Hand-over after the visit to the university's animation research group.

They study how beginners build and pose stop-motion puppets, and they want a jointed robot figure, moved by hand between frames. In their test scene it lies on its back on a table, wakes, waves, grips something and kicks. Its left leg is fitted. The right leg lies beside it in pieces, for the class to handle and compare with the finished one. They may fit that leg later, so leave a place for it at the hip.

What they need:
- 50 figures a year. Each class keeps and wears out its own.
- Height from head to sole between 250 and 330 mm, to suit their sets.
- Under 40 g, also with the second leg fitted, because the sets are paper.
- Each hand holds a paper prop of 2 g.
- Any pose stays put for ten minutes, even with the trunk, an arm or the leg held out level and a prop in each hand. There is no power, and no support may show in the shot.
- The knee bends at least 80 degrees and the elbow at least 100. Neck and waist lean at least 35 degrees any way. The leg kicks forward at least 90 degrees.
- One limb moves without dragging another along.
- It must read as a white robot on camera.
- Students take it apart and rebuild it, so no adhesive anywhere. A worn piece must be replaceable from what a school can buy locally.
- Dry indoor studio. No standard applies.

Price: they can pay about 60 euros a figure, of which we should spend no more than 5 on materials.

The work goes to our two-person model-making bench. There is no money for dies or moulds, and everything is put together by hand.

The designer's answer:

**What has to be held up**

1. *Load cases.* Nothing drives the joints, so each must hold by itself. I estimate head 2 g, chest 4 g, each arm 4.5 g, pelvis 3 g and leg 7.3 g: about 25 g.
   - Waist, with the trunk level, arms overhead and both props: 19 g about 78 mm out, 0.019 × 9.81 × 78 = 14.5 mN m.
   - Hip, leg level: 7.3 g about 70 mm out, 5 mN m.
   - Shoulder, arm level: about 2 mN m, plus 0.002 × 9.81 × 107 = 2.1 for the prop.

   The waist is the hard joint.

**Foam skin, straw bones**

2. *Materials.* Steel ball joints hold well, but an 8 mm ball weighs 2.1 g. Eleven joints with two balls each come to 46 g before any plates, and would break the material budget. Twisted aluminium wire is cheap, but it hardens and breaks with repeated bending, and it shows a class no joint. I choose shells of 2 mm white EVA craft foam on polypropylene drinking straws. Both are light and cheap.

3. *The joint is its own brake.* A 7.2 mm black straw goes through a 6.35 mm punched hole. The squeezed foam is bearing and brake in one. I count on about 10 mN m a hole, an estimate to be tested. Two holes give 20, enough for a level limb at shoulder, elbow, hip and knee.

4. *Crossing straws.* Where two black straws cross closest, their axes stand 7.3 mm apart, which leaves 0.1 mm between them. At knee and elbow I use 8.3 mm, because a bendy straw passes in front of the pin there and cuts the corner when bent. Its plain ends slide in the bones, and its folds help to keep the angle.

**A trunk that leans any way**

5. *Neck and waist.* Pin hinges would need two crossed axes at each place. A bendy straw's bellows leans every way in 10 mm. An ordinary 0.2 mm wall holds about 5 mN m, which fails at the waist. A heavy-wall straw, 6.5 × 0.3 mm with eight deeper folds, should hold about 17. Its ends are pressed 12 mm into the black spine straws.

6. *Chest.* A foam wrap ties the spine to two cross straws 18 mm apart. One is the 124 mm shoulder straw, on which both arms swing. The shell, 54 mm wide, is closed behind by a plate on two splayed pins.

**Legs that move alone**

7. *Hip.* One straw carries both legs. If it turned in the pelvis, one leg would drag the other. Four 5.5 mm holes, two in the pelvis and two in a yoke, lock it with an estimated 80 mN m. A thigh slips on it at about 24. The thigh's liner has free 7.5 mm holes there, so that it adds no friction. The straw is 102 mm long and reaches 49 mm to the right. A second thigh's outer wall would stand at 46 mm.

8. *Knee and shin.* The shin's walls lie inside the thigh's, with 0.3 mm a side at the pin. The two crowns stop 19.5 mm apart, which leaves the bellows room to bend.

9. *Ankle.* A single strip folded round the foot's straw does both motions: its ears pitch on the ankle pin, and the straw rolls in its fold. Strip and shin hold that pin in 5.5 mm holes. Three ribs left on the straw's heel end keep it from pulling out.

**Hands and head**

10. *Claw.* Two fingers and a thumb, all trimmed bendy straws, sit in a palm rolled from one strip and closed by two bands. A 2 g prop 20 mm out needs 0.4 mN m; an ordinary bellows holds about 5. The palm turns on the forearm's straw.

11. *Head.* Face, strap and yoke share one ear pin. The eyes are slugs from the hole punch, each with a red bead.

**The leg on the table**

12. *Loose set.* The right thigh, shin, foot and ankle strip are the left leg's blanks, with the foot turned over. They are creased and then sprung open, so that the class sees outline and folds together. Both liners lie folded beside them, with bands, pins and the straws for thigh, shin and foot; without these the leg couldn't be fitted. One pin is 20 mm long for the toe, where a 22 mm one would need trimming. A whole bendy straw is cut to give the knee's bellows and the heel pin. A flat strap and the same strap curled show what the warm form does. A pad and two punched discs complete the set.

**Making fifty by hand**

- Foam: cut flat, punched with stock 1/4, 1/8 and 1/16 inch punches and, where a piece has bends, curled over a warm form. Folds have an inside radius of at least 2 mm. End tabs have a root no wider than the flat of the crown, with round reliefs, so that tab and walls can fold separately. Holes of 2.4, 5.5, 5.6 and 7.5 mm are cut.
- Black straws: cut from stock to set lengths. The three spine straws are picked with a plug gauge, 0.05 to 0.12 mm under their flexures, because bores vary.
- Bought: bendy straws, seed beads and hair elastics. The elastics go in pairs, over pin ends or round a palm, since one alone would pull a joint askew, and pull with under 1 N.
- There are no motors, cables or hoses.

**Order of assembly**

1. Press the five spine straws together while they can still be gripped bare. This takes an estimated 65 N.
2. Add the spine wrap, chest shell, cross straws, back plate, pins and bands.
3. Build the head on its ear pin and slide it on the neck.
4. Fit the pelvis wrap, yoke, shell and pins, then the hip straw through shell and yoke.
5. Build each arm outwards from the shoulder straw.
6. Build the thigh with its hip bands on, since the hip straw passes through those closed loops. Slide it on.
7. Slide the shin over the knee straw's tail, and fit its pin and the knee bands.
8. Set the foot and its ankle strip between the shin's walls and push in the ankle pin.

For service, take off the bands and push out the straws that cross the worn shell. It can then be drawn off its bone or spine.

**Check against the brief**

- Height 250 to 330 mm: met, about 291 (24 head top to ear pin, 50 to mid-chest, 65.5 to hip, 47.5 to knee, 75 to ankle, 29 to sole).
- Under 40 g: met by estimate, 25 g now and about 32 g with the second leg.
- 2 g prop in each hand: to be tested; the finger estimate leaves ample reserve.
- Poses held for ten minutes: to be tested, and likely missed in one. The waist has 14.5 mN m to carry against an estimated 17, and both foam and straw creep. With the foot held down and the trunk bowed level from the hip, 0.019 × 9.81 × (78 + 37.5) = 21.5 mN m, without the pelvis's own weight, meets about 24 at the hip, but punched holes would hold only 20 at the ankle. Straws vary, so I load a sample of each heavy-wall lot with 17 g at 100 mm for ten minutes and use no lot that sags. The ankle pin's four holes, two in the shin and two in the strip, are cut at 5.5 mm like the hip's, so that each pair holds 2 × 20 = 40 mN m. The ankle is stiffer to pose, and the shin must be held meanwhile, since the knee slips at about 25. The knee carries the same load on 20 from its holes and about 5 from its bellows. Knee and hip have little to spare, so both must be tried in this pose; if the hip slips, its two holes in the thigh must be cut smaller too, and if the knee slips, all four holes of its pin, two in the thigh and two in the shin. The likely miss is a sideways lean: with the single foot held down and the trunk leaned 35 degrees away from the leg, the foot's roll carries 0.022 × 9.81 × 36 + 0.019 × 9.81 × 78 × sin 35° = 16.1 mN m on about 11. On one leg that lean now holds only to about 10 degrees, which misses the brief. Before release the ankle strip must be made wider or its fold tighter, until the roll holds more than 16.1; with the second leg fitted and both feet held down, the roll is relieved.
- Knee 80, elbow 100: met, 90 and 120 degrees.
- Neck and waist 35: met, 40 degrees.
- Kick 90: met, 145 degrees.
- Limbs move alone: to be tested; it rests on 80 against 24 mN m at the hip, and on about 40, from four punched holes, against 24 at the shoulder straw.
- White on camera: met; the shells are white, with black straws and details.
- No adhesive: met; everything is pressed, pinned or banded.
- Taking apart and rebuilding: to be tested; straws pushed in and out wear the holes, so I have to find how many rebuilds a shell stands before its joints slip.
- Locally bought material: missed for the straws. Single-use plastic ones may no longer be newly placed on the EU market, and the heavy-wall one is less common than the rest. A school may find none, so I ask the university: may a bag of spare straws come with each figure instead? If not, a straw that schools can buy has to be found and tried in every joint.
- Right leg in pieces: met; the set holds all that the left leg has, with the knee's bellows and the heel pin still in one bendy straw. A place for it at the hip: met.
- 50 a year without dies or moulds: it needs neither, but the pace isn't shown. A first figure has to be timed at the bench, and a lawful supply of straws found for our own fifty.
- 60 euros, 5 of it materials: not costed. Craft foam, drinking straws, stock punches and punch slugs for eyes serve it, but the materials have to be priced, and the labour must fit in the other 55 euros.

Still open:
- With both legs on and the chest held, hips and legs out level load the waist with about 16 mN m, which leaves almost no reserve. The waist needs a stiffer bellows before a second leg is fitted.
- The single leg stands 36 mm off the middle on a foot 19 mm wide, so standing unaided needs a careful lean, and upright the figure tips. Nothing in the model holds the foot down yet. I have to add something the camera can't see, such as a thread from the toe and heel pins down through the set.

The model below has no bag of spare straws. I won't release it until the university has agreed to one.

design.py (build123d, millimetres) builds the pieces and their assembly, and ends with product, the parts list, where each made piece names the folder of its shop programs. Its other words: bodies: what moves as one, the first standing still; joins: how the copies of a body hold; joints: a tree, each at 0 in the pose drawn; flexible: thin and springy; stops: copies that meet at the end of a range; order: each copy with the way it comes from, and how far; show: about six seconds of the product at work; beside: lies by the product; yearly: how many are made in a year; spec: the ratings, loads, sizes and flows of such a product; drives: what moves each axis; tools: tool points with their payload. Part 1 of 2:

FILE: design.py
"""A stop-motion figure of craft foam, drinking straws and elastic bands, lying on its back with the right leg in pieces."""

from dataclasses import dataclass
from functools import cache
from math import cos, hypot, radians, sin, tan

from build123d import *


# ---------------------------------------------------------------- stock
FOAM = 2  # closed-cell EVA craft foam
PIN_HOLE, DETAIL_HOLE, DOT_HOLE = 6.35, 3.2, 1.6  # 1/4, 1/8 and 1/16 inch punches; a pin hole is 0.85 tight on its straw
SLIT = 1.5  # knife slits are opened to this width
STRAW, STRAW_WALL = 7.2, 0.4  # black polypropylene straw
BENDY, BENDY_WALL = 6.2, 0.2  # white bendy straw; its plain ends slide in the 6.4 bore of the black one
RIBS, RIB, RIB_PITCH, RIB_DEPTH = 10, 6.7, 1.2, 0.6  # its bellows, folded; a rib pushed into a black straw is 0.3 tight
SPINE_BENDY, SPINE_WALL = 6.5, 0.3  # a heavy-wall one for neck and waist: its plain ends are 0.1 tight in the black straw
SPINE_RIBS, SPINE_RIB_DEPTH = 8, 0.9  # its stiffer bellows, whose ribs all stand free between the two black straws
WHITE_HOLE = 5.5  # holes that hold white straws are cut under the punch's size so that they grip
LOCK_HOLE, FREE_HOLE = 5.5, 7.5  # the first grips a black straw twice as hard as a pin hole does, and the second leaves it free
BAND_THICK, BAND_HIGH, SLACK_BAND_HIGH = 0.6, 0.8, 1.3  # hair elastic, which thins as it is stretched
CHEST_BAND_HIGH = 2.5  # the chest takes a broad one
BEAD, BEAD_LONG, BEAD_BORE, PUPIL = 3, 2.2, 1, 2.4  # 8/0 seed bead, and the hole that takes it
# The plain ends left on each bendy straw, before and after its bellows
FLEXURES = dict(spine=(12, 12), elbow=(38, 25), knee=(47, 65))
WHOLE_STRAW = (47, 151)  # 210 long: it gives one knee flexure and a heel pin
RIB_SEAT = 5  # from the middle of a bellows in the spine to the mouths of the straws that take its ends

# Straws are cut to these lengths. Pins are named by their length.
PIN_XS, PIN_S, PIN_M, PIN_L, PIN_XL = 20, 22, 25, 29, 43
BONE, FOREARM_BONE, THIGH_BONE, SHIN_BONE, FOOT_BONE = 38, 44, 47, 54, 58
NECK_STRAW, RIB_STRAW, HIP_STRAW, SHOULDER_STRAW = 32, 60, 102, 124

# ---------------------------------------------------------------- what all limbs share
# A link's x runs along it, y along its pins, z out through its crown; depths are measured from the crown.
CROSS = 7.3  # between the axes of two straws that cross
BONE_DEPTH = 6.2
PIN_DEPTH = BONE_DEPTH + CROSS
HINGE_CROSS = 8.3  # at knee and elbow: the bent bellows cuts the corner, and still passes its pin by 0.2
HINGE_DEPTH = BONE_DEPTH + HINGE_CROSS
FOLD_R = 2  # inside radius of a tab's fold
TAB_OUT = FOLD_R + FOAM  # from a tab's root to its outer face
TAB_DEPTH, RELIEF_R = 14, 0.6
GRIP_R = 3  # inside a relaxed wrap: its straw stretches it 7% between the pins, and that is the friction
WRAP_HALF = GRIP_R + FOAM
WRAP_WIDE, WRAP_EAR = 14, 6

# ---------------------------------------------------------------- head
NECK_AT, NECK_LONG = -25, 25  # bellows from the chest's middle, ear pin from the bellows
FACE_WIDE, FACE_R, FACE_CROWN = 29, 11, 28  # crown from the ear pin
BROW, CHIN, JAW = -20, 10, 9  # the last lies behind the ear pin
EYE_AT, EYE_HOLE, NOSE_LONG = (-9, 10), 5.6, 7  # the eye is a punched disc, squeezed in a smaller hole
SKULL_WIDE, SKULL_BACK, SKULL_FRONT, SKULL_R = 14, 19, 10, 10
NECK_YOKE_WIDE, NECK_YOKE_TOP = 17, -8

# ---------------------------------------------------------------- chest and pelvis
CHEST_TOP, CHEST_HEM, CHEST_HALF, CHEST_CROWN, CHEST_SKIRT = -18, 15.5, 27, 8, -16
CHEST_LAND, CHEST_SLOPE, CHEST_ROOF_R, CHEST_SIDE_R = 5, 15, 20, 3.5
CHEST_PIN_Y, CHEST_PIN_PROUD = 19, 2
VENT_LONG, VENT_AT = 8, (-1, 3)
STRAW_SPACING = 18  # shoulder straw to rib straw
CHEST_PIN_X = STRAW_SPACING / 2 - CROSS  # the chest's two pins cross the rib straw
BACK_Z, BACK_SIZE = -14, (28, 44)
SPINE_FROM = NECK_AT + RIB_SEAT
WAIST_AT, WAIST_LONG = SPINE_FROM + PIN_XL + RIB_SEAT, 30  # bellows from the chest's middle, yoke from the bellows
PELVIS_LONG, PELVIS_WIDE, PELVIS_R, PELVIS_CROWN, PELVIS_TILT = 28, (38, 35), 8, 7.4, 7
PELVIS_HEM, PELVIS_DEEP = 4.5, 25
PELVIS_EAR = ((18.5, 23.5, 1.5), (15.5, 5))  # the side walls run on as ears that carry the hip straw: tip, and upper corner
PELVIS_PIN_X = -13  # the pin closes a wrap round the spine
SIDE_PIN_X = -19  # two short pins, level with the spine; their inner ends bear on the wrap
PELVIS_DOTS = ((-21, 10), (-2, 8))
YOKE_WIDE, YOKE_FRONT, AXLE_X = 29.4, 5.4, 7.5  # the yoke lies between those ears and ties the hip straw to the spine
AXLE_FROM, THIGH_Y = -49, 36

# ---------------------------------------------------------------- arms
SHOULDER_Y, SHOULDER_LONG, SHOULDER_PINS = 33, 34, (6.5, 25.5)
UPPER_WIDE, UPPER_R = 15.4, 4  # it straddles the shoulder wrap, which its straw stretches to 11.2
LIFT_PIN, WING_PIN, ELBOW_X = (0, 26), (9.5, PIN_DEPTH), 49
UPPER_ROOTS = (7.5, ELBOW_X - 11)
FORE_WIDE, FORE_R, WRIST_PIN_X = 19.8, 5, 14
FORE_ROOTS = (9.5, 22.5)
ARM_TAB = 10.4
PALM_X, PALM_LONG, PALM_SIDE, PALM_BACK_R = 51, 28, 14.4, 3.5
FINGER_Y, PALM_BAND_Y = 8.5, 4.4
FINGER_OUT = 1.5  # plain straw between the palm and a digit's bellows
FINGER_ROOT, FINGER_TIP, FINGER_CURL = 13.5, 5, 85
THUMB_X, THUMB_ROOT = 2, PALM_SIDE + 2 * FINGER_OUT  # the thumb passes the wrist straw's end and comes out at the back of the hand
KNUCKLE_X = -1.7  # front face of the knuckle strip

# ---------------------------------------------------------------- leg
THIGH_TOP_PIN, HIP_PIN, THIGH_PIN, KNEE_X = (0, PIN_DEPTH), (10, 21.5), (33, 21.5), 57.5
THIGH_WIDE, THIGH_R, THIGH_CROWN_X = (19.5, 24.6), 5, (9.5, 47)
SHIN_PINS_X, ANKLE_X = (18, 39, 59.5), 75
SHIN_WIDE, SHIN_R, SHIN_CROWN_X = (20, 18.6), 5.5, (9, 63.2)
HEEL_PIN, TOE_PIN = (0, 15.5), (43, 11.5)
FOOT_WIDE, FOOT_R, FOOT_CROWN_X = (19, 16), 4, (11, 35)
STIRRUP_X, STIRRUP_WIDE = -11, 15  # a wrap round the foot bone, behind the heel; the ankle pin closes it
STIRRUP_CROSS, STIRRUP_GRIP_R = 6.8, 2.5  # the thinner white straw stretches it 8% between the pin's holes
HEEL_RIBS = 3  # the foot bone is cut from a bendy straw and keeps these ribs as a head, which catches on stirrup and ankle pin
LEG_TAB, SHIN_TAB = 12, 10.8
LINER_TOP, LINER_BACK = 4, 4  # the black liners close thigh and shin from behind, and fold this far behind their pins

# ---------------------------------------------------------------- loose pieces
STRAP_LONG, STRAP_WIDE, STRAP_HOLES, PAD_SIZE = 80, 16, 66, (25, 13)
SPRUNG = dict(thigh=(60, 39), shin=(15, 48), foot=(15, 0, 38))  # the angles that the right leg's creases keep: tabs, then walls
STRAP_CURL, WRAP_CURL = (80, 23), (85, 6)  # angle and inside radius that they keep from the leg
SLACK_BANDS = dict(long=(22, 8), oval=(19, 12), small=(11, 10))

# ---------------------------------------------------------------- the pose
CHEST_AT, CHEST_TURN = (-50, 319, 30.8), (2, -8, -59)
NECK_BEND, NECK_SIDE, NECK_TURN, NOD = 10, -30, 1, -16  # a bellows bends in a plane that is turned about the spine by its side angle
WAIST_BEND, WAIST_SIDE, WAIST_TWIST = 18, -121, 51
HIP, KNEE, ANKLE, ANKLE_ROLL = 63, 21, -111, -14
SWING, LIFT, ELBOW, WRIST = (10, -18), (46, 27), (15, 78), (36, 74)  # right, left
FINGER_TWIST, THUMB_TWIST = (1, -36, 4, -25), (8, 1)
SPARE_BEND = 22

# ---------------------------------------------------------------- ranges, from the straight limb
NOD_RANGE = (-84, 47)  # skull strap on the neck straw, chin on the neck's bellows
LIFT_RANGE = (-58, 93)  # upper arm on the shoulder's inner pin, wing pin on the shoulder wrap
HIP_RANGE = (-145, 137)  # thigh pin on the pelvis's side pin, shin on the arm
ANKLE_RANGE = (-140, 20)  # instep on the shin, foot bone on the calf pin; the foot is square to the shin at -90
ROLL_RANGE = (-28, 28)  # the foot's walls on the shin's ears
SPINE_RANGE, ELBOW_RANGE, KNEE_RANGE, FINGER_RANGE = (-40, 40), (0, 120), (0, 90), (0, 100)

# ---------------------------------------------------------------- where the loose pieces lie
LOOSE_PINS = {  # x, y, heading
    PIN_XS: ((-150, 58, 15),),
    PIN_S: ((-48, 197, -14), (-36, 181, -17), (-181, 72, 70), (63, 173, 4)),
    PIN_M: ((-79, 207, -18), (-63, 178, 28), (-140, 101, 87)),
    PIN_L: ((-106, 131, -33), (-199, 78, -19), (115, 110, 3)),
}
LOOSE_BANDS = dict(long=((-112, 156, 36), (-114, 103, 70), (-97, 116, 12), (-66, 150, 18)), oval=((-47, 139, 100), (11, 184, 45)), small=((8, 200, 0), (-73, 188, 0)))
LOOSE_AT = dict(  # x, y, heading, and roll and pitch where it doesn't lie flat
    thigh=(3.5, 84.5, -89, (0, 1)), shin=(-79, 95, -93, (0, 3)), foot=(73.5, 77, -89, (0, 8)), wrap=(-118, 181, 62, (0, 90)),
    strap=(0, 113, 81), curled_strap=(-178, 151, -19, (164, 0)), pad=(-68, 163, 29), disc=(-156, 79, 0), dot=(-24, 229, 0),
    bone=(-88, 202, -18, (0, 90)), flexure=(222, 145, 5, (-90, 0)),
    thigh_liner=(130, 30, 8, (90, 0)), shin_liner=(-165, 30, -10, (90, 0)), thigh_bone=(145, 75, -10, (0, 90)), foot_bone=(185, 50, 12, (0, 90)),
)


# ================================================================ folding foam
@dataclass(frozen=True)
class Bend:
    """The foam left of the line from start to end curls down through an angle, round an inside radius."""

    start: tuple
    end: tuple
    angle: float
    radius: float

    @property
    def k(self):
        return k_factor(self.radius)

    @property
    def allowance(self):
        return allowance(self.angle, self.radius)

    @property
    def frame(self):
        return Plane(self.start, x_dir=Vector(self.end) - Vector(self.start), z_dir=(0, 0, 1)).location

    def mirrored(self):
        return Bend((self.end[0], -self.end[1]), (self.start[0], -self.start[1]), self.angle, self.radius)

    def opened(self, angle):
        """The same crease, sprung back to a smaller angle."""
        return Bend(self.start, self.end, angle, round(self.allowance / radians(angle) - FOAM / 2, 1))


@dataclass(frozen=True)
class Pattern:
    """A flat blank and its bends. The outer face round base stays flat, on the plane at."""

    blank: Face
    bends: tuple = ()
    base: tuple = (0, 0)
    at: Plane = Plane.XY


def k_factor(radius):
    return 0.38 if radius <= FOAM else 0.43 if radius <= 3 * FOAM else 0.5


def allowance(angle, radius):
    return radians(angle) * (radius + k_factor(radius) * FOAM)


def both_sides(*bends):
    return (*bends, *(bend.mirrored() for bend in bends))


def strip(x0, x1, y0, y1):
    return Face(Wire.make_polygon([(x0, y0), (x1, y0), (x1, y1), (x0, y1)]))


def curled(zone, bend):
    """The part of a blank that lies in a bend, in the bend's frame; its cut edges stay square to the sheet."""
    box, outer, neutral = zone.bounding_box(), bend.radius + FOAM, bend.allowance / radians(bend.angle)
    axis = Axis((0, 0, -outer), (-1, 0, 0))
    if abs(zone.area - box.size.X * bend.allowance) < 1e-4:
        return Solid.revolve(Plane.XZ * strip(box.min.X, box.max.X, -FOAM, 0), bend.angle, axis)

    def seen_from_axis(wire, height):
        def spot(p):
            return Vector(p.X, height * tan((p.Y - bend.allowance / 2) / neutral), height - outer)

        def edge(e):
            way = e % 0
            if e.geom_type == GeomType.LINE and min(abs(way.X), abs(way.Y)) < 1e-6:
                return Edge.make_line(spot(e @ 0), spot(e @ 1))
            return Edge.make_spline([spot(e @ (k / 16)) for k in range(16 + (not e.is_closed))], periodic=e.is_closed)

        return Wire([edge(e) for e in wire.edges()])

    def wedge(wire):
        heights = (bend.radius * cos(radians(bend.angle / 2)) / 2, outer + 1)
        return Solid.make_loft([seen_from_axis(wire, h) for h in heights], ruled=True)

    tube = Solid.revolve(Plane.XZ * strip(box.min.X - 1, box.max.X + 1, -FOAM, 0), bend.angle + 20, axis).rotate(axis, -bend.angle / 2 - 10)
    solid = tube & wedge(zone.outer_wire())
    for hole in zone.inner_wires():
        solid -= wedge(hole)
    return solid.solid().rotate(axis, bend.angle / 2)


def folded(pattern):
    """The blank with its bends made, in the order listed."""
    panels, solids = [(pattern.blank, pattern.at.location)], []
    for bend in pattern.bends:
        frame, outer = bend.frame, bend.radius + FOAM
        band = frame * strip(0, (Vector(bend.end) - Vector(bend.start)).length, 0, bend.allowance)
        beyond = frame * Pos(0, 0, -outer) * Rot(-bend.angle, 0, 0) * Pos(0, -bend.allowance, outer) * frame.inverse()
        face, place = panels.pop(max(range(len(panels)), key=lambda k: sum(f.area for f in panels[k][0].intersect(band) or [])))
        solids += [place * frame * curled(frame.inverse() * zone, bend) for zone in face.intersect(band).faces()]
        for rest in (face - band).faces():
            flap = (frame.inverse() * rest).bounding_box().min.Y > 1e-3
            panels.append((rest, place * beyond if flap else place))
    solids += [place * Solid.extrude(face, (0, 0, -FOAM)) for face, place in panels]
    return solids[0].fuse(*solids[1:], tol=1e-4) if solids[1:] else solids[0]


@dataclass(frozen=True)
class Channel:
    """A U with its crown on z = 0, as wide outside as widths at x = 0 and x = length."""

    widths: tuple
    length: float
    outer_r: float

    def wide(self, x):
        return self.widths[0] + (self.widths[1] - self.widths[0]) * x / self.length

    def land(self, x):
        """Half the flat of the crown."""
        return self.wide(x) / 2 - self.outer_r

    def flat(self, x, depth):
        """Where a point of the +y wall lies in the blank."""
        slope = self.land(1) - self.land(0)
        along = Vector(1, slope).normalized()
        across = Vector(-along.Y, along.X)
        run = (x - across.X * (self.outer_r - FOAM / 2)) / along.X
        spot = Vector(0, self.land(0)) + along * run + across * (allowance(90, self.outer_r - FOAM) + depth - self.outer_r)
        return spot.X, spot.Y

    def ear(self, x, radius=0):
        """A point on the top edge of an ear, which is cut clear of the crown's bend."""
        return (*self.flat(x, self.outer_r + 0.2), radius)

    def walls(self, x0, x1):
        return both_sides(Bend((x0, self.land(x0)), (x1, self.land(x1)), 90, self.outer_r - FOAM))


def outline(*corners):
    """A blank that is symmetric about x, from its corners (x, y) or (x, y, radius) on the +y side."""
    corners = [*corners, *((c[0], -c[1], *c[2:]) for c in reversed(corners) if c[1])]
    with BuildSketch() as sketch:
        Polygon(*(c[:2] for c in corners), align=None)
        for x, y, radius in (c for c in corners if any(c[2:])):
            fillet(sketch.vertices().sort_by_distance((x, y, 0))[0], radius)
    face = sketch.face()
    return face if face.normal_at().Z > 0 else -face


def pairs(*spots):
    return [(x, side * y) for x, y in spots for side in (1, -1)]


def tab_reach(depth):
    """From a tab's root to what lies at that depth once it is folded."""
    return allowance(90, FOLD_R) + depth - TAB_OUT


def tab_corners(channel, root, way, wide, depth=TAB_DEPTH):
    """From a tab's tip to the foot of the ear beside it. Its root is as wide as the flat of the crown, with round reliefs."""
    tip, neck, relief = root + way * tab_reach(depth), channel.land(root) - 0.1, root - way * SLIT / 2
    return [(tip, wide / 2, 1), (root + way * 3, wide / 2), (root + way * SLIT / 2, neck), (relief, neck, RELIEF_R), channel.ear(relief)]


def tab_hole(root, way):
    return root + way * tab_reach(BONE_DEPTH), 0


def tab_bend(root, way, wide, angle=90):
    half = wide / 2 + 0.2
    return Bend((root, way * half), (root, -way * half), angle, FOLD_R)


def hairpin(blank, half_long, grip=GRIP_R):
    """A strip folded round a straw that lies along x, with both ears hanging towards -z."""
    turn = allowance(180, grip)
    bend = Bend((-half_long, -turn / 2), (half_long, -turn / 2), 180, grip)
    return Pattern(blank, (bend,), (0, -turn / 2 - 1), Plane((0, -grip - FOAM, turn / 2), x_dir=(1, 0, 0), z_dir=(0, -1, 0)))


def behind(distance, grip=GRIP_R):
    """Where a point so far behind a wrapped straw lies in the wrap's blank."""
    return allowance(180, grip) / 2 + distance


# ================================================================ wraps
def wrap_blank(x0, x1, pins, corner, hole=behind(CROSS), diameter=PIN_HOLE):
    with BuildSketch() as blank:
        add(outline((x0, hole + WRAP_EAR, corner), (x1, hole + WRAP_EAR, corner)))
        with Locations(pairs(*((x, hole) for x in pins))):
            Circle(diameter / 2, mode=Mode.SUBTRACT)
    return blank.face()


@cache
def wrap_pattern():
    return hairpin(wrap_blank(-WRAP_WIDE / 2, WRAP_WIDE / 2, [0], 2), WRAP_WIDE)


def make_wrap():
    with BuildPart() as wrap:
        add(folded(wrap_pattern()))
    return wrap.part


@cache
def spine_wrap_pattern():
    return hairpin(wrap_blank(SPINE_FROM, SPINE_FROM + PIN_XL, [-STRAW_SPACING / 2, STRAW_SPACING / 2], 4), PIN_XL)


def make_spine_wrap():
    with BuildPart() as wrap:
        add(folded(spine_wrap_pattern()))
    return wrap.part


@cache
def shoulder_wrap_pattern():
    return hairpin(wrap_blank(0, SHOULDER_LONG, SHOULDER_PINS, 4), SHOULDER_LONG + 1)


def make_shoulder_wrap():
    with BuildPart() as wrap:
        add(folded(shoulder_wrap_pattern()))
    return wrap.part


# ================================================================ head
FACE = Channel((FACE_WIDE, FACE_WIDE), 1, FACE_R)
SKULL = Channel((FACE_WIDE + 2 * FOAM + 0.2,) * 2, 1, SKULL_R + FOAM)
NECK_YOKE = Channel((NECK_YOKE_WIDE,) * 2, 1, TAB_OUT)
EYE_ANGLE = 90 * (EYE_AT[1] - FACE.land(0)) / allowance(90, FACE_R - FOAM)


@cache
def face_pattern():
    scalp = FACE_WIDE - 2 * FOAM - 4  # the tab that closes the top of the head
    edge = FACE.flat(0, FACE_CROWN + JAW)[1]
    with BuildSketch() as blank:
        add(outline(*tab_corners(FACE, BROW, -1, scalp, FACE_CROWN), FACE.ear(BROW - TAB_OUT, 1), (BROW - TAB_OUT, 28, 8), (-8, edge, 6), (CHIN, edge, 6)))
        with Locations(pairs(FACE.flat(0, FACE_CROWN))):
            Circle(PIN_HOLE / 2, mode=Mode.SUBTRACT)
        with Locations(pairs(EYE_AT)):
            Circle(EYE_HOLE / 2, mode=Mode.SUBTRACT)
        with Locations((CHIN, 0)):
            SlotOverall(2 * NOSE_LONG, SLIT, mode=Mode.SUBTRACT)
    return Pattern(blank.face(), (tab_bend(BROW, -1, scalp), *FACE.walls(BROW, CHIN + 1)), (-5, 0), Plane.XY.offset(FACE_CROWN))


def make_face():
    with BuildPart() as face:
        add(folded(face_pattern()))
    return face.part


@cache
def eye_pattern():
    with BuildSketch() as blank:
        Circle(PIN_HOLE / 2)
        Circle(PUPIL / 2, mode=Mode.SUBTRACT)
    return Pattern(blank.face(), base=(PUPIL, 0))


def make_eye():
    with BuildPart() as eye:
        extrude(eye_pattern().blank, -FOAM)
    return eye.part


def make_bead():
    with BuildPart() as bead:
        Cylinder(BEAD / 2, BEAD_LONG)
        fillet(bead.edges().filter_by(GeomType.CIRCLE), 0.7)
        Hole(BEAD_BORE / 2)
    return bead.part


@cache
def skull_strap_pattern():
    tip = SKULL.flat(0, SKULL_BACK + SKULL_FRONT)[1]
    with BuildSketch() as blank:
        add(outline((-SKULL_WIDE / 2, tip, 3), (SKULL_WIDE / 2 - 1, tip, 3)))
        with Locations(pairs(SKULL.flat(0, SKULL_BACK))):
            Circle(PIN_HOLE / 2, mode=Mode.SUBTRACT)
    return Pattern(blank.face(), SKULL.walls(-SKULL_WIDE, SKULL_WIDE), at=Plane((0, 0, -SKULL_BACK), x_dir=(1, 0, 0), z_dir=(0, 0, -1)))


def make_skull_strap():
    with BuildPart() as strap:
        add(folded(skull_strap_pattern()))
    return strap.part


@cache
def neck_yoke_pattern():
    pin = NECK_YOKE.flat(0, FOAM - NECK_YOKE_TOP)
    with BuildSketch() as blank:
        add(outline((-WRAP_EAR, pin[1] + WRAP_EAR, 3), (CROSS + 2, pin[1] + WRAP_EAR, 3), (CROSS + 6, 12, 3)))
        with Locations(*pairs(pin), (CROSS, 0)):
            Circle(PIN_HOLE / 2, mode=Mode.SUBTRACT)
    return Pattern(blank.face(), NECK_YOKE.walls(-10, 20), at=Plane((NECK_YOKE_TOP - FOAM, 0, 0), x_dir=(0, 0, 1), z_dir=(-1, 0, 0)))


def make_neck_yoke():
    with BuildPart() as yoke:
        add(folded(neck_yoke_pattern()))
    return yoke.part


# ================================================================ chest and pelvis
# The chest's section: the flat middle, a shallow roof with the pins square to it, and the two side flaps.
ROOF = Pos(0, CHEST_LAND, CHEST_CROWN - CHEST_ROOF_R - FOAM) * Rot(-CHEST_SLOPE, 0, 0) * Pos(0, 0, CHEST_ROOF_R + FOAM)
SIDE_R = CHEST_SIDE_R + FOAM
ROOF_LONG = (CHEST_HALF - SIDE_R - ROOF.position.Y + SIDE_R * sin(radians(CHEST_SLOPE))) / cos(radians(CHEST_SLOPE))
SIDE_TOP = (ROOF * Pos(0, ROOF_LONG, -SIDE_R)).position.Z
CHEST_PIN_RUN = (CHEST_PIN_Y - ROOF.position.Y) / cos(radians(CHEST_SLOPE))
CHEST_PINS = [Pos(CHEST_PIN_X, 0, 0) * Rot(0, 0, turn) * ROOF * Pos(0, CHEST_PIN_RUN, CHEST_PIN_PROUD - PIN_M / 2) for turn in (180, 0)]  # right, left


@cache
def chest_pattern():
    roof = CHEST_LAND + allowance(CHEST_SLOPE, CHEST_ROOF_R)
    side = roof + ROOF_LONG + allowance(90 - CHEST_SLOPE, CHEST_SIDE_R) + SIDE_TOP
    with BuildSketch() as blank:
        add(outline((CHEST_TOP, side + CROSS + WRAP_EAR, 3), (CHEST_HEM, side - CHEST_SKIRT, 1.5)))
        with Locations(pairs((CHEST_PIN_X, roof + CHEST_PIN_RUN), (-STRAW_SPACING / 2, side + CROSS), (STRAW_SPACING / 2, side + CROSS))):
            Circle(PIN_HOLE / 2, mode=Mode.SUBTRACT)
        with Locations([(x, 0) for x in VENT_AT]):
            SlotOverall(VENT_LONG, SLIT, rotation=90, mode=Mode.SUBTRACT)
    ends = (CHEST_TOP - 1, CHEST_HEM + 1)
    bends = both_sides(
        Bend(*((x, CHEST_LAND) for x in ends), CHEST_SLOPE, CHEST_ROOF_R),
        Bend(*((x, roof + ROOF_LONG) for x in ends), 90 - CHEST_SLOPE, CHEST_SIDE_R),
    )
    return Pattern(blank.face(), bends, (-8, 0), Plane.XY.offset(CHEST_CROWN))


def make_chest():
    with BuildPart() as chest:
        add(folded(chest_pattern()))
    return chest.part


@cache
def back_plate_pattern():
    pin = CHEST_PINS[1].position
    hole_y = pin.Y - (pin.Z - BACK_Z + FOAM / 2) * tan(radians(CHEST_SLOPE))
    with BuildSketch() as blank:
        RectangleRounded(*BACK_SIZE, 4)
        with Locations(pairs((CHEST_PIN_X, hole_y))):
            Circle(PIN_HOLE / 2, mode=Mode.SUBTRACT)
    return Pattern(blank.face())


def make_back_plate():
    with BuildPart() as plate:
        extrude(back_plate_pattern().blank, -FOAM)
    return plate.part


PELVIS = Channel((PELVIS_WIDE[1], PELVIS_WIDE[0]), -PELVIS_LONG, PELVIS_R)
YOKE = Channel((YOKE_WIDE,) * 2, 1, TAB_OUT)


PELVIS_PLANE = Plane(Pos(0, 0, PELVIS_CROWN) * Rot(0, PELVIS_TILT, 0))  # the belly stands out above the yoke


def pelvis_pattern():
    top, (tip, brow) = -PELVIS_LONG, PELVIS_EAR
    *pins, axle = (PELVIS_PLANE.to_local_coords(Vector(x, 0, z)) for x, z in ((PELVIS_PIN_X, -CROSS), (SIDE_PIN_X, 0), (AXLE_X, -CROSS)))
    with BuildSketch() as blank:
        upper_edge = (top - 1.5, 0, 40), (*PELVIS.flat(top + 2, PELVIS_R + 1), 10), (*PELVIS.flat(top + 2, PELVIS_DEEP), 4)
        ear = (*PELVIS.flat(*tip[:2]), tip[2]), PELVIS.ear(*brow), PELVIS.ear(PELVIS_HEM - 2)
        add(outline(*upper_edge, *ear, (PELVIS_HEM, PELVIS.land(0) - 1)))
        with Locations(pairs(*(PELVIS.flat(pin.X, -pin.Z) for pin in pins))):
            Circle(PIN_HOLE / 2, mode=Mode.SUBTRACT)
        with Locations(pairs(PELVIS.flat(axle.X, -axle.Z))):
            Circle(LOCK_HOLE / 2, mode=Mode.SUBTRACT)
        with Locations(pairs(*PELVIS_DOTS)):
            Circle(DETAIL_HOLE / 2, mode=Mode.SUBTRACT)
    return Pattern(blank.face(), PELVIS.walls(top - 6, PELVIS_HEM + 3), (top / 2, 0), PELVIS_PLANE)


def make_pelvis():
    with BuildPart() as pelvis:
        add(folded(pelvis_pattern()))
    return pelvis.part


@cache
def hip_yoke_pattern():
    axle = YOKE.flat(-CROSS, AXLE_X + FOAM)
    back, front, tip, root = -CROSS - WRAP_EAR, -CROSS + WRAP_EAR, axle[1] + WRAP_EAR, YOKE.flat(0, TAB_OUT + 0.5)[1]
    with BuildSketch() as blank:
        add(outline((back, tip, 5.5), (front, tip, 5.5), (front, root), (YOKE_FRONT, YOKE.land(0) - 2, 3)))
        with Locations(pairs(axle)):
            Circle(LOCK_HOLE / 2, mode=Mode.SUBTRACT)
        Circle(PIN_HOLE / 2, mode=Mode.SUBTRACT)
    return Pattern(blank.face(), YOKE.walls(back - 1, YOKE_FRONT + 1), (-CROSS, 0), Plane((-FOAM, 0, 0), x_dir=(0, 0, 1), z_dir=(-1, 0, 0)))


def make_hip_yoke():
    with BuildPart() as yoke:
        add(folded(hip_yoke_pattern()))
    return yoke.part


# ================================================================ arms
UPPER = Channel((UPPER_WIDE,) * 2, 1, UPPER_R)
FORE = Channel((FORE_WIDE,) * 2, 1, FORE_R)
UPPER_WING = ((-8, 13, 6), (-10, 35, 2), (-1, 36, 6), (12, 23, 14), (30, 19.5, 30), (ELBOW_X + 5.5, 22, 5), (ELBOW_X + 7, 11, 3))
FORE_WALL = ((-8, 22, 1.5), (FORE_ROOTS[1] + TAB_OUT, 22.5, 3))


@cache
def upper_arm_pattern():
    top, low = UPPER_ROOTS
    with BuildSketch() as blank:
        wing = [(*UPPER.flat(x, depth), r) for x, depth, r in UPPER_WING]
        add(outline(*tab_corners(UPPER, top, -1, ARM_TAB), UPPER.ear(-3, 5), *wing, UPPER.ear(ELBOW_X + 3, 4), *tab_corners(UPPER, low, 1, ARM_TAB)[::-1]))
        with Locations(*pairs(UPPER.flat(*LIFT_PIN), UPPER.flat(*WING_PIN), UPPER.flat(ELBOW_X, HINGE_DEPTH)), tab_hole(top, -1), tab_hole(low, 1)):
            Circle(PIN_HOLE / 2, mode=Mode.SUBTRACT)
    return Pattern(blank.face(), (tab_bend(top, -1, ARM_TAB), tab_bend(low, 1, ARM_TAB), *UPPER.walls(top, low)), (20, 0))


def make_upper_arm():
    with BuildPart() as shell:
        add(folded(upper_arm_pattern()))
    return shell.part


@cache
def forearm_pattern():
    top, low = FORE_ROOTS
    with BuildSketch() as blank:
        wall = [(*FORE.flat(x, depth), r) for x, depth, r in FORE_WALL]
        add(outline(*tab_corners(FORE, top, -1, ARM_TAB), FORE.ear(-7, 5), *wall, FORE.ear(low + TAB_OUT, 1), *tab_corners(FORE, low, 1, ARM_TAB + 4, 17)[::-1]))
        with Locations(*pairs(FORE.flat(0, HINGE_DEPTH), FORE.flat(WRIST_PIN_X, PIN_DEPTH)), tab_hole(top, -1), tab_hole(low, 1)):
            Circle(PIN_HOLE / 2, mode=Mode.SUBTRACT)
    return Pattern(blank.face(), (tab_bend(top, -1, ARM_TAB), tab_bend(low, 1, ARM_TAB + 4), *FORE.walls(top, low)), (16, 0))


def make_forearm():
    with BuildPart() as shell:
        add(folded(forearm_pattern()))
    return shell.part


@cache
def palm_pattern():
    """Rolled into a box about the knuckle line. The blank's origin is the wrist hole; +y runs over the back to the fingers, -y to the thumb."""
    half, turn, back = PALM_SIDE / 2, allowance(90, FOLD_R), PALM_BACK_R + FOAM
    to_back = half - back
    back_flat = to_back + allowance(90, PALM_BACK_R)
    to_front = back_flat + PALM_SIDE - back - TAB_OUT
    fingers, under = to_front + turn + half - TAB_OUT, TAB_OUT - half - turn - (half - TAB_OUT)
    with BuildSketch() as blank:
        add(strip(-PALM_LONG / 2, PALM_LONG / 2, under - half, fingers + half - FOAM - 0.1))
        Circle(PIN_HOLE / 2, mode=Mode.SUBTRACT)
        with Locations((0, under - THUMB_X), (0, back_flat + to_back + THUMB_X), (FINGER_Y, fingers), (-FINGER_Y, fingers)):
            Circle(WHITE_HOLE / 2, mode=Mode.SUBTRACT)
    ends = (-PALM_LONG, PALM_LONG)
    bends = (
        Bend(*((x, to_back) for x in ends), 90, PALM_BACK_R),
        Bend(*((x, to_front) for x in ends), 90, FOLD_R),
        Bend(*((x, half - TAB_OUT) for x in ends), 90, FOLD_R).mirrored(),
    )
    return Pattern(blank.face(), bends, (FINGER_Y, 0), Plane((-half, 0, 0), x_dir=(0, -1, 0), z_dir=(-1, 0, 0)))


def make_palm():
    with BuildPart() as palm:
        add(folded(palm_pattern()))
    return palm.part


def knuckle_strip_pattern():
    """A three-hole strip that stands across the palm, behind the thumb: a second seat for both fingers and the wrist straw."""
    with BuildSketch() as blank:
        RectangleRounded(PALM_LONG - 1, PALM_SIDE - 2 * FOAM, 2)
        Circle(PIN_HOLE / 2, mode=Mode.SUBTRACT)
        with Locations((FINGER_Y, 0), (-FINGER_Y, 0)):
            Circle(WHITE_HOLE / 2, mode=Mode.SUBTRACT)
    return Pattern(blank.face(), base=(FINGER_Y / 2, 0))


def make_knuckle_strip():
    with BuildPart() as plate:
        extrude(knuckle_strip_pattern().blank, -FOAM)
    return plate.part


# ================================================================ leg
THIGH = Channel(THIGH_WIDE, KNEE_X, THIGH_R)
SHIN = Channel(SHIN_WIDE, ANKLE_X, SHIN_R)
FOOT = Channel(FOOT_WIDE, TOE_PIN[0], FOOT_R)
# The outer edges of the three blanks, from the end nearer the hip, and their pin holes. Both legs have the same blanks.
THIGH_EDGE = ((-8.5, 15.5, 2), (-8, 36.5, 1.5), (38, 35.5, 40), (56, 32.5, 14), (64, 26.5, 6), (65.5, 19, 2))
SHIN_EDGE = ((-6, 23, 10), (2, 29, 9), (15, 29.5, 20), (78.5, 24.3, 4), (81.5, 19, 4))
FOOT_EDGE = ((-7.5, 19, 8), (-10, 34.5, 1), (48.5, 22, 2), (49, 14, 2))
THIGH_HOLES = [THIGH.flat(*pin) for pin in (THIGH_TOP_PIN, HIP_PIN, THIGH_PIN, (KNEE_X, HINGE_DEPTH))]
SHIN_HOLES = [SHIN.flat(0, HINGE_DEPTH), *(SHIN.flat(x, PIN_DEPTH) for x in (*SHIN_PINS_X, ANKLE_X))]
FOOT_SLOT, FOOT_DOT, FOOT_SLOT_LONG = (14, 22), (21, 22), 6  # in the outer wall only


@cache
def thigh_pattern():
    root, end = THIGH_CROWN_X
    with BuildSketch() as blank:
        add(outline(*tab_corners(THIGH, root, -1, LEG_TAB + 2), THIGH.ear(-5, 2), *THIGH_EDGE, THIGH.ear(62, 2), THIGH.ear(end)))
        with Locations(*pairs(*THIGH_HOLES), tab_hole(root, -1)):
            Circle(PIN_HOLE / 2, mode=Mode.SUBTRACT)
    return Pattern(blank.face(), (tab_bend(root, -1, LEG_TAB + 2), *THIGH.walls(root, end + 1)), (25, 0))


def make_thigh():
    with BuildPart() as shell:
        add(folded(thigh_pattern()))
    return shell.part


@cache
def shin_pattern():
    """The knee flexure's tail slides in the tab's hole, with 0.15 of play."""
    start, root = SHIN_CROWN_X
    with BuildSketch() as blank:
        add(outline(SHIN.ear(start), SHIN.ear(-8, 1.5), *SHIN_EDGE, SHIN.ear(80.5, 5), *tab_corners(SHIN, root, 1, SHIN_TAB)[::-1]))
        with Locations(*pairs(*SHIN_HOLES[:-1]), tab_hole(root, 1)):
            Circle(PIN_HOLE / 2, mode=Mode.SUBTRACT)
        with Locations(pairs(SHIN_HOLES[-1])):  # the ankle carries the whole figure
            Circle(LOCK_HOLE / 2, mode=Mode.SUBTRACT)
    return Pattern(blank.face(), (tab_bend(root, 1, SHIN_TAB), *SHIN.walls(start - 1, root)), (30, 0))


def make_shin():
    with BuildPart() as shell:
        add(folded(shin_pattern()))
    return shell.part


def foot_vents(side):
    with BuildSketch() as vents:
        with Locations((FOOT_SLOT[0], side * FOOT_SLOT[1])):
            Rectangle(SLIT, FOOT_SLOT_LONG)
        with Locations((FOOT_DOT[0], side * FOOT_DOT[1])):
            Circle(DOT_HOLE / 2)
    return vents.sketch


def foot_pattern(outer=1):
    """The right foot is the left one's blank turned over."""
    heel, toe = FOOT_CROWN_X
    with BuildSketch() as blank:
        add(outline(*tab_corners(FOOT, heel, -1, LEG_TAB + 2), FOOT.ear(-2, 8), *FOOT_EDGE, FOOT.ear(46, 2), *tab_corners(FOOT, toe, 1, LEG_TAB - 0.5)[::-1]))
        with Locations(pairs(FOOT.flat(*TOE_PIN))):
            Circle(PIN_HOLE / 2, mode=Mode.SUBTRACT)
        with Locations(*pairs(FOOT.flat(*HEEL_PIN)), tab_hole(heel, -1), tab_hole(toe, 1)):
            Circle(WHITE_HOLE / 2, mode=Mode.SUBTRACT)
        add(foot_vents(outer), mode=Mode.SUBTRACT)
    return Pattern(blank.face(), (tab_bend(heel, -1, LEG_TAB + 2), tab_bend(toe, 1, LEG_TAB - 0.5), *FOOT.walls(heel, toe)), (23, 0))


def make_foot():
    with BuildPart() as shell:
        add(folded(foot_pattern()))
    return shell.part


@cache
def stirrup_pattern():
    """The ankle: its ears pitch on the ankle pin, and the foot bone rolls in its fold."""
    blank = wrap_blank(-STIRRUP_WIDE / 2, STIRRUP_WIDE / 2, [0], 4, behind(STIRRUP_CROSS, STIRRUP_GRIP_R), LOCK_HOLE)
    return hairpin(blank, STIRRUP_WIDE, STIRRUP_GRIP_R)


def make_stirrup():
    with BuildPart() as stirrup:
        add(folded(stirrup_pattern()))
    return stirrup.part


def liner_pattern(x0, x1, holes, depth, step=None):
    """A black U that comes up from behind over the pins and grips the bone between its edges. holes: (x, diameter)."""
    hole, edge = behind(LINER_BACK), behind(LINER_BACK + depth - LINER_TOP)
    with BuildSketch() as blank:
        add(outline(*([(x0, hole + WRAP_EAR, 2), (step, hole + WRAP_EAR, 1), (step, edge, 1)] if step else [(x0, edge, 2)]), (x1, edge, 2)))
        for x, diameter in holes:
            with Locations(pairs((x, hole))):
                Circle(diameter / 2, mode=Mode.SUBTRACT)
    pattern = hairpin(blank.face(), x1 + 1)
    return Pattern(pattern.blank, pattern.bends, ((x0 + x1) / 2, pattern.base[1]), pattern.at)


def thigh_liner_pattern():
    holes = (HIP_PIN[0], FREE_HOLE), (THIGH_PIN[0], PIN_HOLE)  # only the shell brakes the hip
    return liner_pattern(HIP_PIN[0] - WRAP_EAR, THIGH_PIN[0] + WRAP_EAR + 1, holes, HIP_PIN[1], THIGH_CROWN_X[0])


def make_thigh_liner():
    with BuildPart() as liner:
        add(folded(thigh_liner_pattern()))
    return liner.part


def shin_liner_pattern():
    return liner_pattern(SHIN_PINS_X[0] - WRAP_EAR, SHIN_PINS_X[1] + WRAP_EAR, [(x, PIN_HOLE) for x in SHIN_PINS_X[:2]], PIN_DEPTH)


def make_shin_liner():
    with BuildPart() as liner:
        add(folded(shin_liner_pattern()))
    return liner.part


# ================================================================ foam that lies loose: the right leg's shells and stirrup, sprung open but still creased
def sprung(pattern, *angles):
    """A shell whose tabs and two walls have opened to these angles; closed again, it is the shell."""
    bends = tuple(bend.opened(angle) for bend, angle in zip(pattern.bends, (*angles, angles[-1])) if angle)
    return Pattern(pattern.blank, bends, pattern.base)


def thigh_blank_pattern():
    return sprung(thigh_pattern(), *SPRUNG["thigh"])


def make_thigh_blank():
    with BuildPart() as shell:
        add(folded(thigh_blank_pattern()))
    return shell.part


def shin_blank_pattern():
    return sprung(shin_pattern(), *SPRUNG["shin"])


def make_shin_blank():
    with BuildPart() as shell:
        add(folded(shin_blank_pattern()))
    return shell.part


def foot_blank_pattern():
    return sprung(foot_pattern(-1), *SPRUNG["foot"])


def make_foot_blank():
    with BuildPart() as shell:
        add(folded(foot_blank_pattern()))
    return shell.part


def open_curl(blank, half_wide, angle, radius):
    """One bend across the middle of a strip; the middle of its outside lies on the origin."""
    turn, outer = allowance(angle, radius), radius + FOAM
    at = Pos(0, 0, -outer) * Rot(angle / 2, 0, 0) * Pos(0, turn / 2, outer)
    return Pattern(blank, (Bend((-half_wide, -turn / 2), (half_wide, -turn / 2), angle, radius),), (half_wide / 3, -turn / 2 - 0.5), Plane(at))


def loose_wrap_pattern():
    return open_curl(stirrup_pattern().blank, STIRRUP_WIDE, *WRAP_CURL)


def make_loose_wrap():
    with BuildPart() as wrap:
        add(folded(loose_wrap_pattern()))
    return wrap.part


# Two straps and a pad lie among the leg's pieces
def strap_pattern():
    with BuildSketch() as blank:
        Rectangle(STRAP_WIDE, STRAP_LONG)
        chamfer(blank.vertices(), 4.5)
        with Locations(pairs((0, STRAP_HOLES / 2))):
            Circle(PIN_HOLE / 2, mode=Mode.SUBTRACT)
    return Pattern(blank.face())


def make_strap():
    with BuildPart() as strap:
        extrude(strap_pattern().blank, -FOAM)
    return strap.part


def curled_strap_pattern():
    return open_curl(strap_pattern().blank, STRAP_WIDE, *STRAP_CURL)


def make_curled_strap():
    with BuildPart() as strap:
        add(folded(curled_strap_pattern()))
    return strap.part


def pad_pattern():
    with BuildSketch() as blank:
        RectangleRounded(*PAD_SIZE, 0.5)
    return Pattern(blank.face())


def make_pad():
    with BuildPart() as pad:
        extrude(pad_pattern().blank, -FOAM)
    return pad.part


def disc_pattern():
    with BuildSketch() as blank:
        Circle(PIN_HOLE / 2)
    return Pattern(blank.face())


def make_disc():
    with BuildPart() as disc:
        extrude(disc_pattern().blank, -FOAM)
    return disc.part


def dot_pattern():
    with BuildSketch() as blank:
        Circle(DETAIL_HOLE / 2)
    return Pattern(blank.face())


def make_dot():
    with BuildPart() as dot:
        extrude(dot_pattern().blank, -FOAM)
    return dot.part


# ================================================================ straws, along z about their middle
def straw(length, across=STRAW, wall=STRAW_WALL):
    with BuildPart() as tube:
        with BuildSketch():
            Circle(across / 2)
            Circle(across / 2 - wall, mode=Mode.SUBTRACT)
        extrude(amount=length / 2, both=True)
    return tube.part


def make_pin_20():
    return straw(PIN_XS)


def make_pin_22():
    return straw(PIN_S)


def make_pin_25():
    return straw(PIN_M)


def make_pin_29():
    return straw(PIN_L)


def make_straw_43():
    return straw(PIN_XL)


def make_heel_pin():
    return straw(PIN_S, BENDY, BENDY_WALL)


def make_bone():
    return straw(BONE)


def make_neck_straw():
    return straw(NECK_STRAW)


def make_thigh_bone():
    return straw(THIGH_BONE)


def make_forearm_bone():
    return straw(FOREARM_BONE)


def make_shin_bone():
    return straw(SHIN_BONE)


def make_rib_straw():
    return straw(RIB_STRAW)


def make_hip_straw():
    return straw(HIP_STRAW)


def make_shoulder_straw():
    return straw(SHOULDER_STRAW)


# ================================================================ bought: bendy straws and bands
def bellows_long(angle, ribs=RIBS):
    """The ribs on the inside of a bend stay folded, and those outside open."""
    return ribs * RIB_PITCH + RIB / 2 * radians(angle)


def bendy_straw(lead, tail, angle, plain=BENDY, thick=BENDY_WALL, ribs=RIBS, depth=RIB_DEPTH):
    """It comes in along +x and turns evenly towards -z. The origin is where its two straight axes cross."""
    long, steps = bellows_long(angle, ribs), 2 * ribs
    radius = long / radians(angle)

    def station(run):
        bent = min(max(run, -long / 2), long / 2)
        return Pos(-radius * tan(radians(angle / 2)), 0, -radius) * Rot(0, angle * (bent / long + 0.5), 0) * Pos(run - bent, 0, radius)

    folds = [(long * (k / steps - 0.5), RIB if k % 2 else RIB - 2 * depth) for k in range(1, steps)]
    sections = [(-long / 2 - lead, plain), (-long / 2, plain), *folds, (long / 2, plain), (long / 2 + tail, plain)]
    with BuildPart() as tube:
        for wall, mode in ((0, Mode.ADD), (thick, Mode.SUBTRACT)):
            for run, diameter in sections:
                with BuildSketch(Plane(station(run) * Plane.YZ.location)):
                    Circle(diameter / 2 - wall)
            loft(ruled=True, mode=mode)
    return tube.part


def corner(angle):
    """How far past a hinge pin the axes of two bones cross."""
    return HINGE_CROSS * tan(radians(angle / 2))


def finger_reach():
    return bellows_long(FINGER_CURL) / radians(FINGER_CURL) * tan(radians(FINGER_CURL / 2))


def make_finger(root=FINGER_ROOT):
    return bendy_straw(root, FINGER_TIP, FINGER_CURL)


def make_thumb():
    return make_finger(THUMB_ROOT)


def spine_flexure(angle):
    return bendy_straw(*FLEXURES["spine"], angle, SPINE_BENDY, SPINE_WALL, SPINE_RIBS, SPINE_RIB_DEPTH)


def make_neck_flexure():
    return spine_flexure(NECK_BEND)


def make_waist_flexure():
    return spine_flexure(WAIST_BEND)


def make_elbow_flexure(side):
    return bendy_straw(*FLEXURES["elbow"], ELBOW[side])


def make_knee_flexure():
    return bendy_straw(*FLEXURES["knee"], KNEE)


def make_foot_bone():
    folds = [((RIB if k % 2 else RIB - 2 * RIB_DEPTH) / 2, -k * RIB_PITCH / 2) for k in range(1, 2 * HEEL_RIBS + 1)]
    outside = [(BENDY / 2, FOOT_BONE), (BENDY / 2, 0), *folds]
    with BuildPart() as bone:
        with BuildSketch(Plane.XZ):
            Polygon(*outside, *((r - BENDY_WALL, z) for r, z in reversed(outside)), align=None)
        revolve(axis=Axis.Z)
    return bone.part


def make_spare_flexure():
    return bendy_straw(*WHOLE_STRAW, SPARE_BEND)


def band(span, high=BAND_HIGH):
    """A band stretched over two straws that stand span apart along x."""
    with BuildPart() as loop:
        with BuildSketch():
            SlotCenterToCenter(span, STRAW + 2 * BAND_THICK)
            SlotCenterToCenter(span, STRAW, mode=Mode.SUBTRACT)
        extrude(amount=high / 2, both=True)
    return loop.part


def make_palm_band():
    with BuildPart() as loop:
        for grow, mode in ((BAND_THICK, Mode.ADD), (0, Mode.SUBTRACT)):
            with BuildSketch(Plane.XZ) as section:
                Rectangle(PALM_SIDE + 2 * grow, PALM_SIDE + 2 * grow)
                for x, z, radius in ((-1, 1, PALM_BACK_R + FOAM), (1, 1, TAB_OUT), (-1, -1, TAB_OUT), (1, -1, 0.3)):
                    fillet(section.vertices().sort_by_distance((x * PALM_SIDE, z * PALM_SIDE, 0))[0], radius + grow)
            extrude(amount=BAND_HIGH / 2, both=True, mode=mode)
    return loop.part


def slack_band(long, wide):
    with BuildPart() as loop:
        with BuildSketch():
            SlotOverall(long, wide)
            SlotOverall(long - 2 * BAND_THICK, wide - 2 * BAND_THICK, mode=Mode.SUBTRACT)
        extrude(amount=SLACK_BAND_HIGH)
    return loop.part


# ================================================================ where the links lie
def hinged(parent, pin, angle, own_pin):
    """A link that turns on its parent's pin; both pins as (x, depth)."""
    return parent * Pos(pin[0], 0, -pin[1]) * Rot(0, angle, 0) * Pos(-own_pin[0], 0, own_pin[1])


def across(link, x, depth, y=0):
    """A straw that crosses a link."""
    return link * Pos(x, y, -depth) * Rot(90, 0, 0)


def lengthwise(link, start, length, depth=0):
    """A straw that runs along a link."""
    return link * Pos(start + length / 2, 0, -depth) * Rot(0, 90, 0)


def span(a, b):
    return hypot(b[0] - a[0], b[1] - a[1])


def stretched(link, a, b, y):
    """A band over the pins at a and b, each (x, depth)."""
    middle = ((a[0] + b[0]) / 2, y, -(a[1] + b[1]) / 2)
    return link * Plane(middle, x_dir=(b[0] - a[0], 0, a[1] - b[1]), z_dir=(0, 1, 0)).location


def spot(link, *point):
    return (link * Pos(*point)).position


def way(link, *direction):
    return spot(link, *direction) - link.position


def lying(part, x, y, yaw, tilt=(0, 0)):
    """A loose piece, let down until it touches the table."""
    turn = Rot(0, 0, yaw) * Rot(0, tilt[1], 0) * Rot(tilt[0], 0, 0)
    return Pos(x, y, -(turn * part).bounding_box().min.Z) * turn * part


chest = Pos(CHEST_AT) * Rot(0, 0, CHEST_TURN[2]) * Rot(0, CHEST_TURN[1], 0) * Rot(CHEST_TURN[0], 0, 0)
neck_bellows = chest * Pos(NECK_AT, 0, 0) * Rot(NECK_SIDE, 0, 0) * Rot(0, NECK_BEND, 0)
neck = neck_bellows * Rot(NECK_TURN - NECK_SIDE, 0, 0) * Pos(-NECK_LONG, 0, 0)
head = neck * Pos(0, 0, -CROSS) * Rot(0, NOD, 0)
eyes = [head * Pos(EYE_AT[0], side * FACE.land(0), FACE_CROWN - FACE_R) * Rot(-side * EYE_ANGLE, 0, 0) * Pos(0, 0, FACE_R) for side in (-1, 1)]
waist_bellows = chest * Pos(WAIST_AT, 0, 0) * Rot(WAIST_SIDE, 0, 0)
pelvis = waist_bellows * Rot(0, WAIST_BEND, 0) * Rot(WAIST_TWIST - WAIST_SIDE, 0, 0) * Pos(WAIST_LONG, 0, 0)
thigh = hinged(pelvis * Pos(0, THIGH_Y, 0), (AXLE_X, CROSS), HIP, HIP_PIN)
KNEE_PIN, ANKLE_PIN, ELBOW_PIN, FIRST_PIN = (KNEE_X, HINGE_DEPTH), (ANKLE_X, PIN_DEPTH), (ELBOW_X, HINGE_DEPTH), (0, HINGE_DEPTH)
shin = hinged(thigh, KNEE_PIN, KNEE, FIRST_PIN)
ankle = hinged(shin, ANKLE_PIN, ANKLE, (0, -STIRRUP_CROSS))
foot = ankle * Rot(ANKLE_ROLL, 0, 0) * Pos(-STIRRUP_X, 0, BONE_DEPTH)

ARMS = (0, 1)  # right, left
shoulders = [chest * Pos(-STRAW_SPACING / 2, out * SHOULDER_Y, -CROSS) * Rot(0, SWING[k], 0) * Rot(0, 0, 90 * out) * Rot(-90 * out, 0, 0) for k, out in zip(ARMS, (-1, 1))]
uppers = [hinged(shoulders[k], (SHOULDER_PINS[1], -CROSS), LIFT[k], LIFT_PIN) for k in ARMS]
fores = [hinged(uppers[k], ELBOW_PIN, ELBOW[k], FIRST_PIN) for k in ARMS]
hands = [fores[k] * Pos(PALM_X, 0, -BONE_DEPTH) * Rot(WRIST[k], 0, 0) for k in ARMS]
knuckles = [hand * Pos(0, y, 0) for hand in hands for y in (-FINGER_Y, FINGER_Y)]
fingers = [knuckle * Pos(PALM_SIDE / 2 + FINGER_OUT + finger_reach(), 0, 0) * Rot(twist, 0, 0) for knuckle, twist in zip(knuckles, FINGER_TWIST)]
thumbs = [hand * Pos(THUMB_X, 0, 0) * Rot(0, 90, 0) * Rot(180 + twist, 0, 0) * Pos(PALM_SIDE / 2 + FINGER_OUT + finger_reach(), 0, 0) for hand, twist in zip(hands, THUMB_TWIST)]

SIDES = (-1, 1)
CHEST_STRAWS = ((-STRAW_SPACING / 2, CROSS), (STRAW_SPACING / 2, CROSS))
WRIST_PIN, MID_PIN, CALF_PIN = ((x, PIN_DEPTH) for x in (WRIST_PIN_X, *SHIN_PINS_X[1:]))
BAND_OFF = BAND_HIGH / 2 + 0.1  # from a wall to the middle of the band that lies on it

if __name__ == "__main__":
    wrap, upper_arm, forearm, palm, shoulder_wrap = make_wrap(), make_upper_arm(), make_forearm(), make_palm(), make_shoulder_wrap()
    pin_20, pin_22, pin_25, pin_29, straw_43, bone, shin_bone = make_pin_20(), make_pin_22(), make_pin_25(), make_pin_29(), make_straw_43(), make_bone(), make_shin_bone()
    forearm_bone, knuckle_strip = make_forearm_bone(), make_knuckle_strip()
    thigh_liner, shin_liner, thigh_bone, foot_bone = make_thigh_liner(), make_shin_liner(), make_thigh_bone(), make_foot_bone()
    eye, bead, finger, thumb, palm_band = make_eye(), make_bead(), make_finger(), make_thumb(), make_palm_band()
    chest_band, shoulder_band, elbow_band = band(STRAW_SPACING, CHEST_BAND_HIGH), band(span(LIFT_PIN, WING_PIN)), band(span(FIRST_PIN, WRIST_PIN))

    hip_band, knee_band = band(span(THIGH_TOP_PIN, HIP_PIN)), band(span(THIGH_PIN, KNEE_PIN))
    long_band, oval_band, small_band = (slack_band(*size) for size in SLACK_BANDS.values())
    assembly = Compound(children=[
        chest * make_chest(),  # Chest-1
        chest * make_spine_wrap(),  # Spine wrap-1
        chest * Pos(0, 0, BACK_Z) * make_back_plate(),  # Back plate-1
        lengthwise(chest, SPINE_FROM, PIN_XL) * straw_43,  # Straw 43-1
        across(chest, *CHEST_STRAWS[0]) * make_shoulder_straw(),  # Shoulder straw-1
        across(chest, *CHEST_STRAWS[1]) * make_rib_straw(),  # Rib straw-1
        *[chest * place * pin_25 for place in CHEST_PINS],  # Pin 25
        *[stretched(chest, *CHEST_STRAWS, side * (CHEST_HALF + BAND_OFF + (CHEST_BAND_HIGH - BAND_HIGH) / 2)) * chest_band for side in SIDES],  # Chest band
        neck_bellows * Rot(0, -NECK_BEND, 0) * Rot(0, 0, 180) * Rot(180, 0, 0) * make_neck_flexure(),  # Neck flexure-1
        lengthwise(neck, NECK_LONG - RIB_SEAT - NECK_STRAW, NECK_STRAW) * make_neck_straw(),  # Neck straw-1
        neck * wrap,  # Wrap-1
        neck * Pos(0, 0, -CROSS) * make_neck_yoke(),  # Neck yoke-1
        across(neck, 0, CROSS) * straw_43,  # Straw 43-2
        head * make_face(),  # Face-1
        head * make_skull_strap(),  # Skull strap-1
        *[place * eye for place in eyes],  # Eye
        *[place * Pos(0, 0, -FOAM / 2) * bead for place in eyes],  # Bead
        waist_bellows * make_waist_flexure(),  # Waist flexure-1
        pelvis * make_pelvis(),  # Pelvis-1
        pelvis * Pos(PELVIS_PIN_X, 0, 0) * wrap,  # Wrap-2
        lengthwise(pelvis, RIB_SEAT - WAIST_LONG, BONE) * bone,  # Bone-1
        *[across(pelvis, SIDE_PIN_X, 0, side * (WRAP_HALF + PIN_XS / 2)) * pin_20 for side in SIDES],  # Pin 20
        across(pelvis, PELVIS_PIN_X, CROSS) * straw_43,  # Straw 43-3
        pelvis * make_hip_yoke(),  # Hip yoke-1
        across(pelvis, AXLE_X, CROSS, AXLE_FROM + HIP_STRAW / 2) * make_hip_straw(),  # Hip straw-1
        thigh * make_thigh(),  # Thigh-1
        thigh * Pos(0, 0, -HIP_PIN[1] - LINER_BACK) * Rot(180, 0, 0) * thigh_liner,  # Thigh liner-1
        lengthwise(thigh, THIGH_CROWN_X[1] - THIGH_BONE, THIGH_BONE, BONE_DEPTH) * thigh_bone,  # Thigh bone-1
        across(thigh, *THIGH_TOP_PIN) * pin_25,  # Pin 25-3
        across(thigh, *THIGH_PIN) * pin_29,  # Pin 29-1
        *[stretched(thigh, THIGH_TOP_PIN, HIP_PIN, side * (THIGH.wide(HIP_PIN[0] + STRAW / 2) / 2 + BAND_OFF)) * hip_band for side in SIDES],  # Hip band
        *[stretched(thigh, THIGH_PIN, KNEE_PIN, side * (THIGH.wide(KNEE_X + STRAW / 2) / 2 + BAND_OFF)) * knee_band for side in SIDES],  # Knee band
        thigh * Pos(KNEE_X + corner(KNEE), 0, -BONE_DEPTH) * make_knee_flexure(),  # Knee flexure-1
        shin * make_shin(),  # Shin-1
        shin * Pos(0, 0, -PIN_DEPTH - LINER_BACK) * Rot(180, 0, 0) * shin_liner,  # Shin liner-1
        lengthwise(shin, SHIN_CROWN_X[0] - 1, SHIN_BONE, BONE_DEPTH) * shin_bone,  # Shin bone-1
        across(shin, *FIRST_PIN) * pin_29,  # Pin 29-2
        across(shin, SHIN_PINS_X[0], PIN_DEPTH) * pin_25,  # Pin 25-4
        across(shin, *MID_PIN) * pin_22,  # Pin 22-1
        across(shin, *CALF_PIN) * pin_22,  # Pin 22-2
        across(shin, *ANKLE_PIN) * pin_22,  # Pin 22-3
        ankle * Rot(180, 0, 0) * make_stirrup(),  # Stirrup-1
        foot * make_foot(),  # Foot-1
        foot * Pos(STIRRUP_X - STIRRUP_WIDE / 2, 0, -BONE_DEPTH) * Rot(0, 90, 0) * foot_bone,  # Foot bone-1
        across(foot, *TOE_PIN) * pin_20,  # Pin 20-3
        across(foot, *HEEL_PIN) * make_heel_pin(),  # Heel pin-1
        *[link * Rot(180, 0, 0) * shoulder_wrap for link in shoulders],  # Shoulder wrap
        *[across(link, SHOULDER_PINS[0], -CROSS) * pin_20 for link in shoulders],  # Pin 20
        *[link * upper_arm for link in uppers],  # Upper arm
        *[lengthwise(link, UPPER_ROOTS[1] + TAB_OUT - BONE, BONE, BONE_DEPTH) * bone for link in uppers],  # Bone
        *[across(link, *pin) * pin_22 for link in uppers for pin in (LIFT_PIN, WING_PIN)],  # Pin 22
        *[stretched(link, LIFT_PIN, WING_PIN, side * (UPPER_WIDE / 2 + BAND_OFF)) * shoulder_band for link in uppers for side in SIDES],  # Shoulder band
        uppers[0] * Pos(ELBOW_X + corner(ELBOW[0]), 0, -BONE_DEPTH) * make_elbow_flexure(0),  # Right elbow flexure-1
        uppers[1] * Pos(ELBOW_X + corner(ELBOW[1]), 0, -BONE_DEPTH) * make_elbow_flexure(1),  # Left elbow flexure-1
        *[link * forearm for link in fores],  # Forearm
        *[lengthwise(link, FORE_ROOTS[0] - TAB_OUT, FOREARM_BONE, BONE_DEPTH) * forearm_bone for link in fores],  # Forearm bone
        *[across(link, *pin) * pin_25 for link in fores for pin in (FIRST_PIN, WRIST_PIN)],  # Pin 25
        *[stretched(link, FIRST_PIN, WRIST_PIN, side * (FORE_WIDE / 2 + BAND_OFF)) * elbow_band for link in fores for side in SIDES],  # Elbow band
        *[link * palm for link in hands],  # Palm
        *[link * Plane((KNUCKLE_X, 0, 0), x_dir=(0, 1, 0), z_dir=(1, 0, 0)).location * knuckle_strip for link in hands],  # Knuckle strip
        *[link * Pos(0, side * PALM_BAND_Y, 0) * palm_band for link in hands for side in SIDES],  # Palm band
        *[place * finger for place in fingers],  # Finger
        *[place * thumb for place in thumbs],  # Thumb
        lying(make_thigh_blank(), *LOOSE_AT["thigh"]),  # Thigh blank-1
        lying(make_shin_blank(), *LOOSE_AT["shin"]),  # Shin blank-1
        lying(make_foot_blank(), *LOOSE_AT["foot"]),  # Foot blank-1
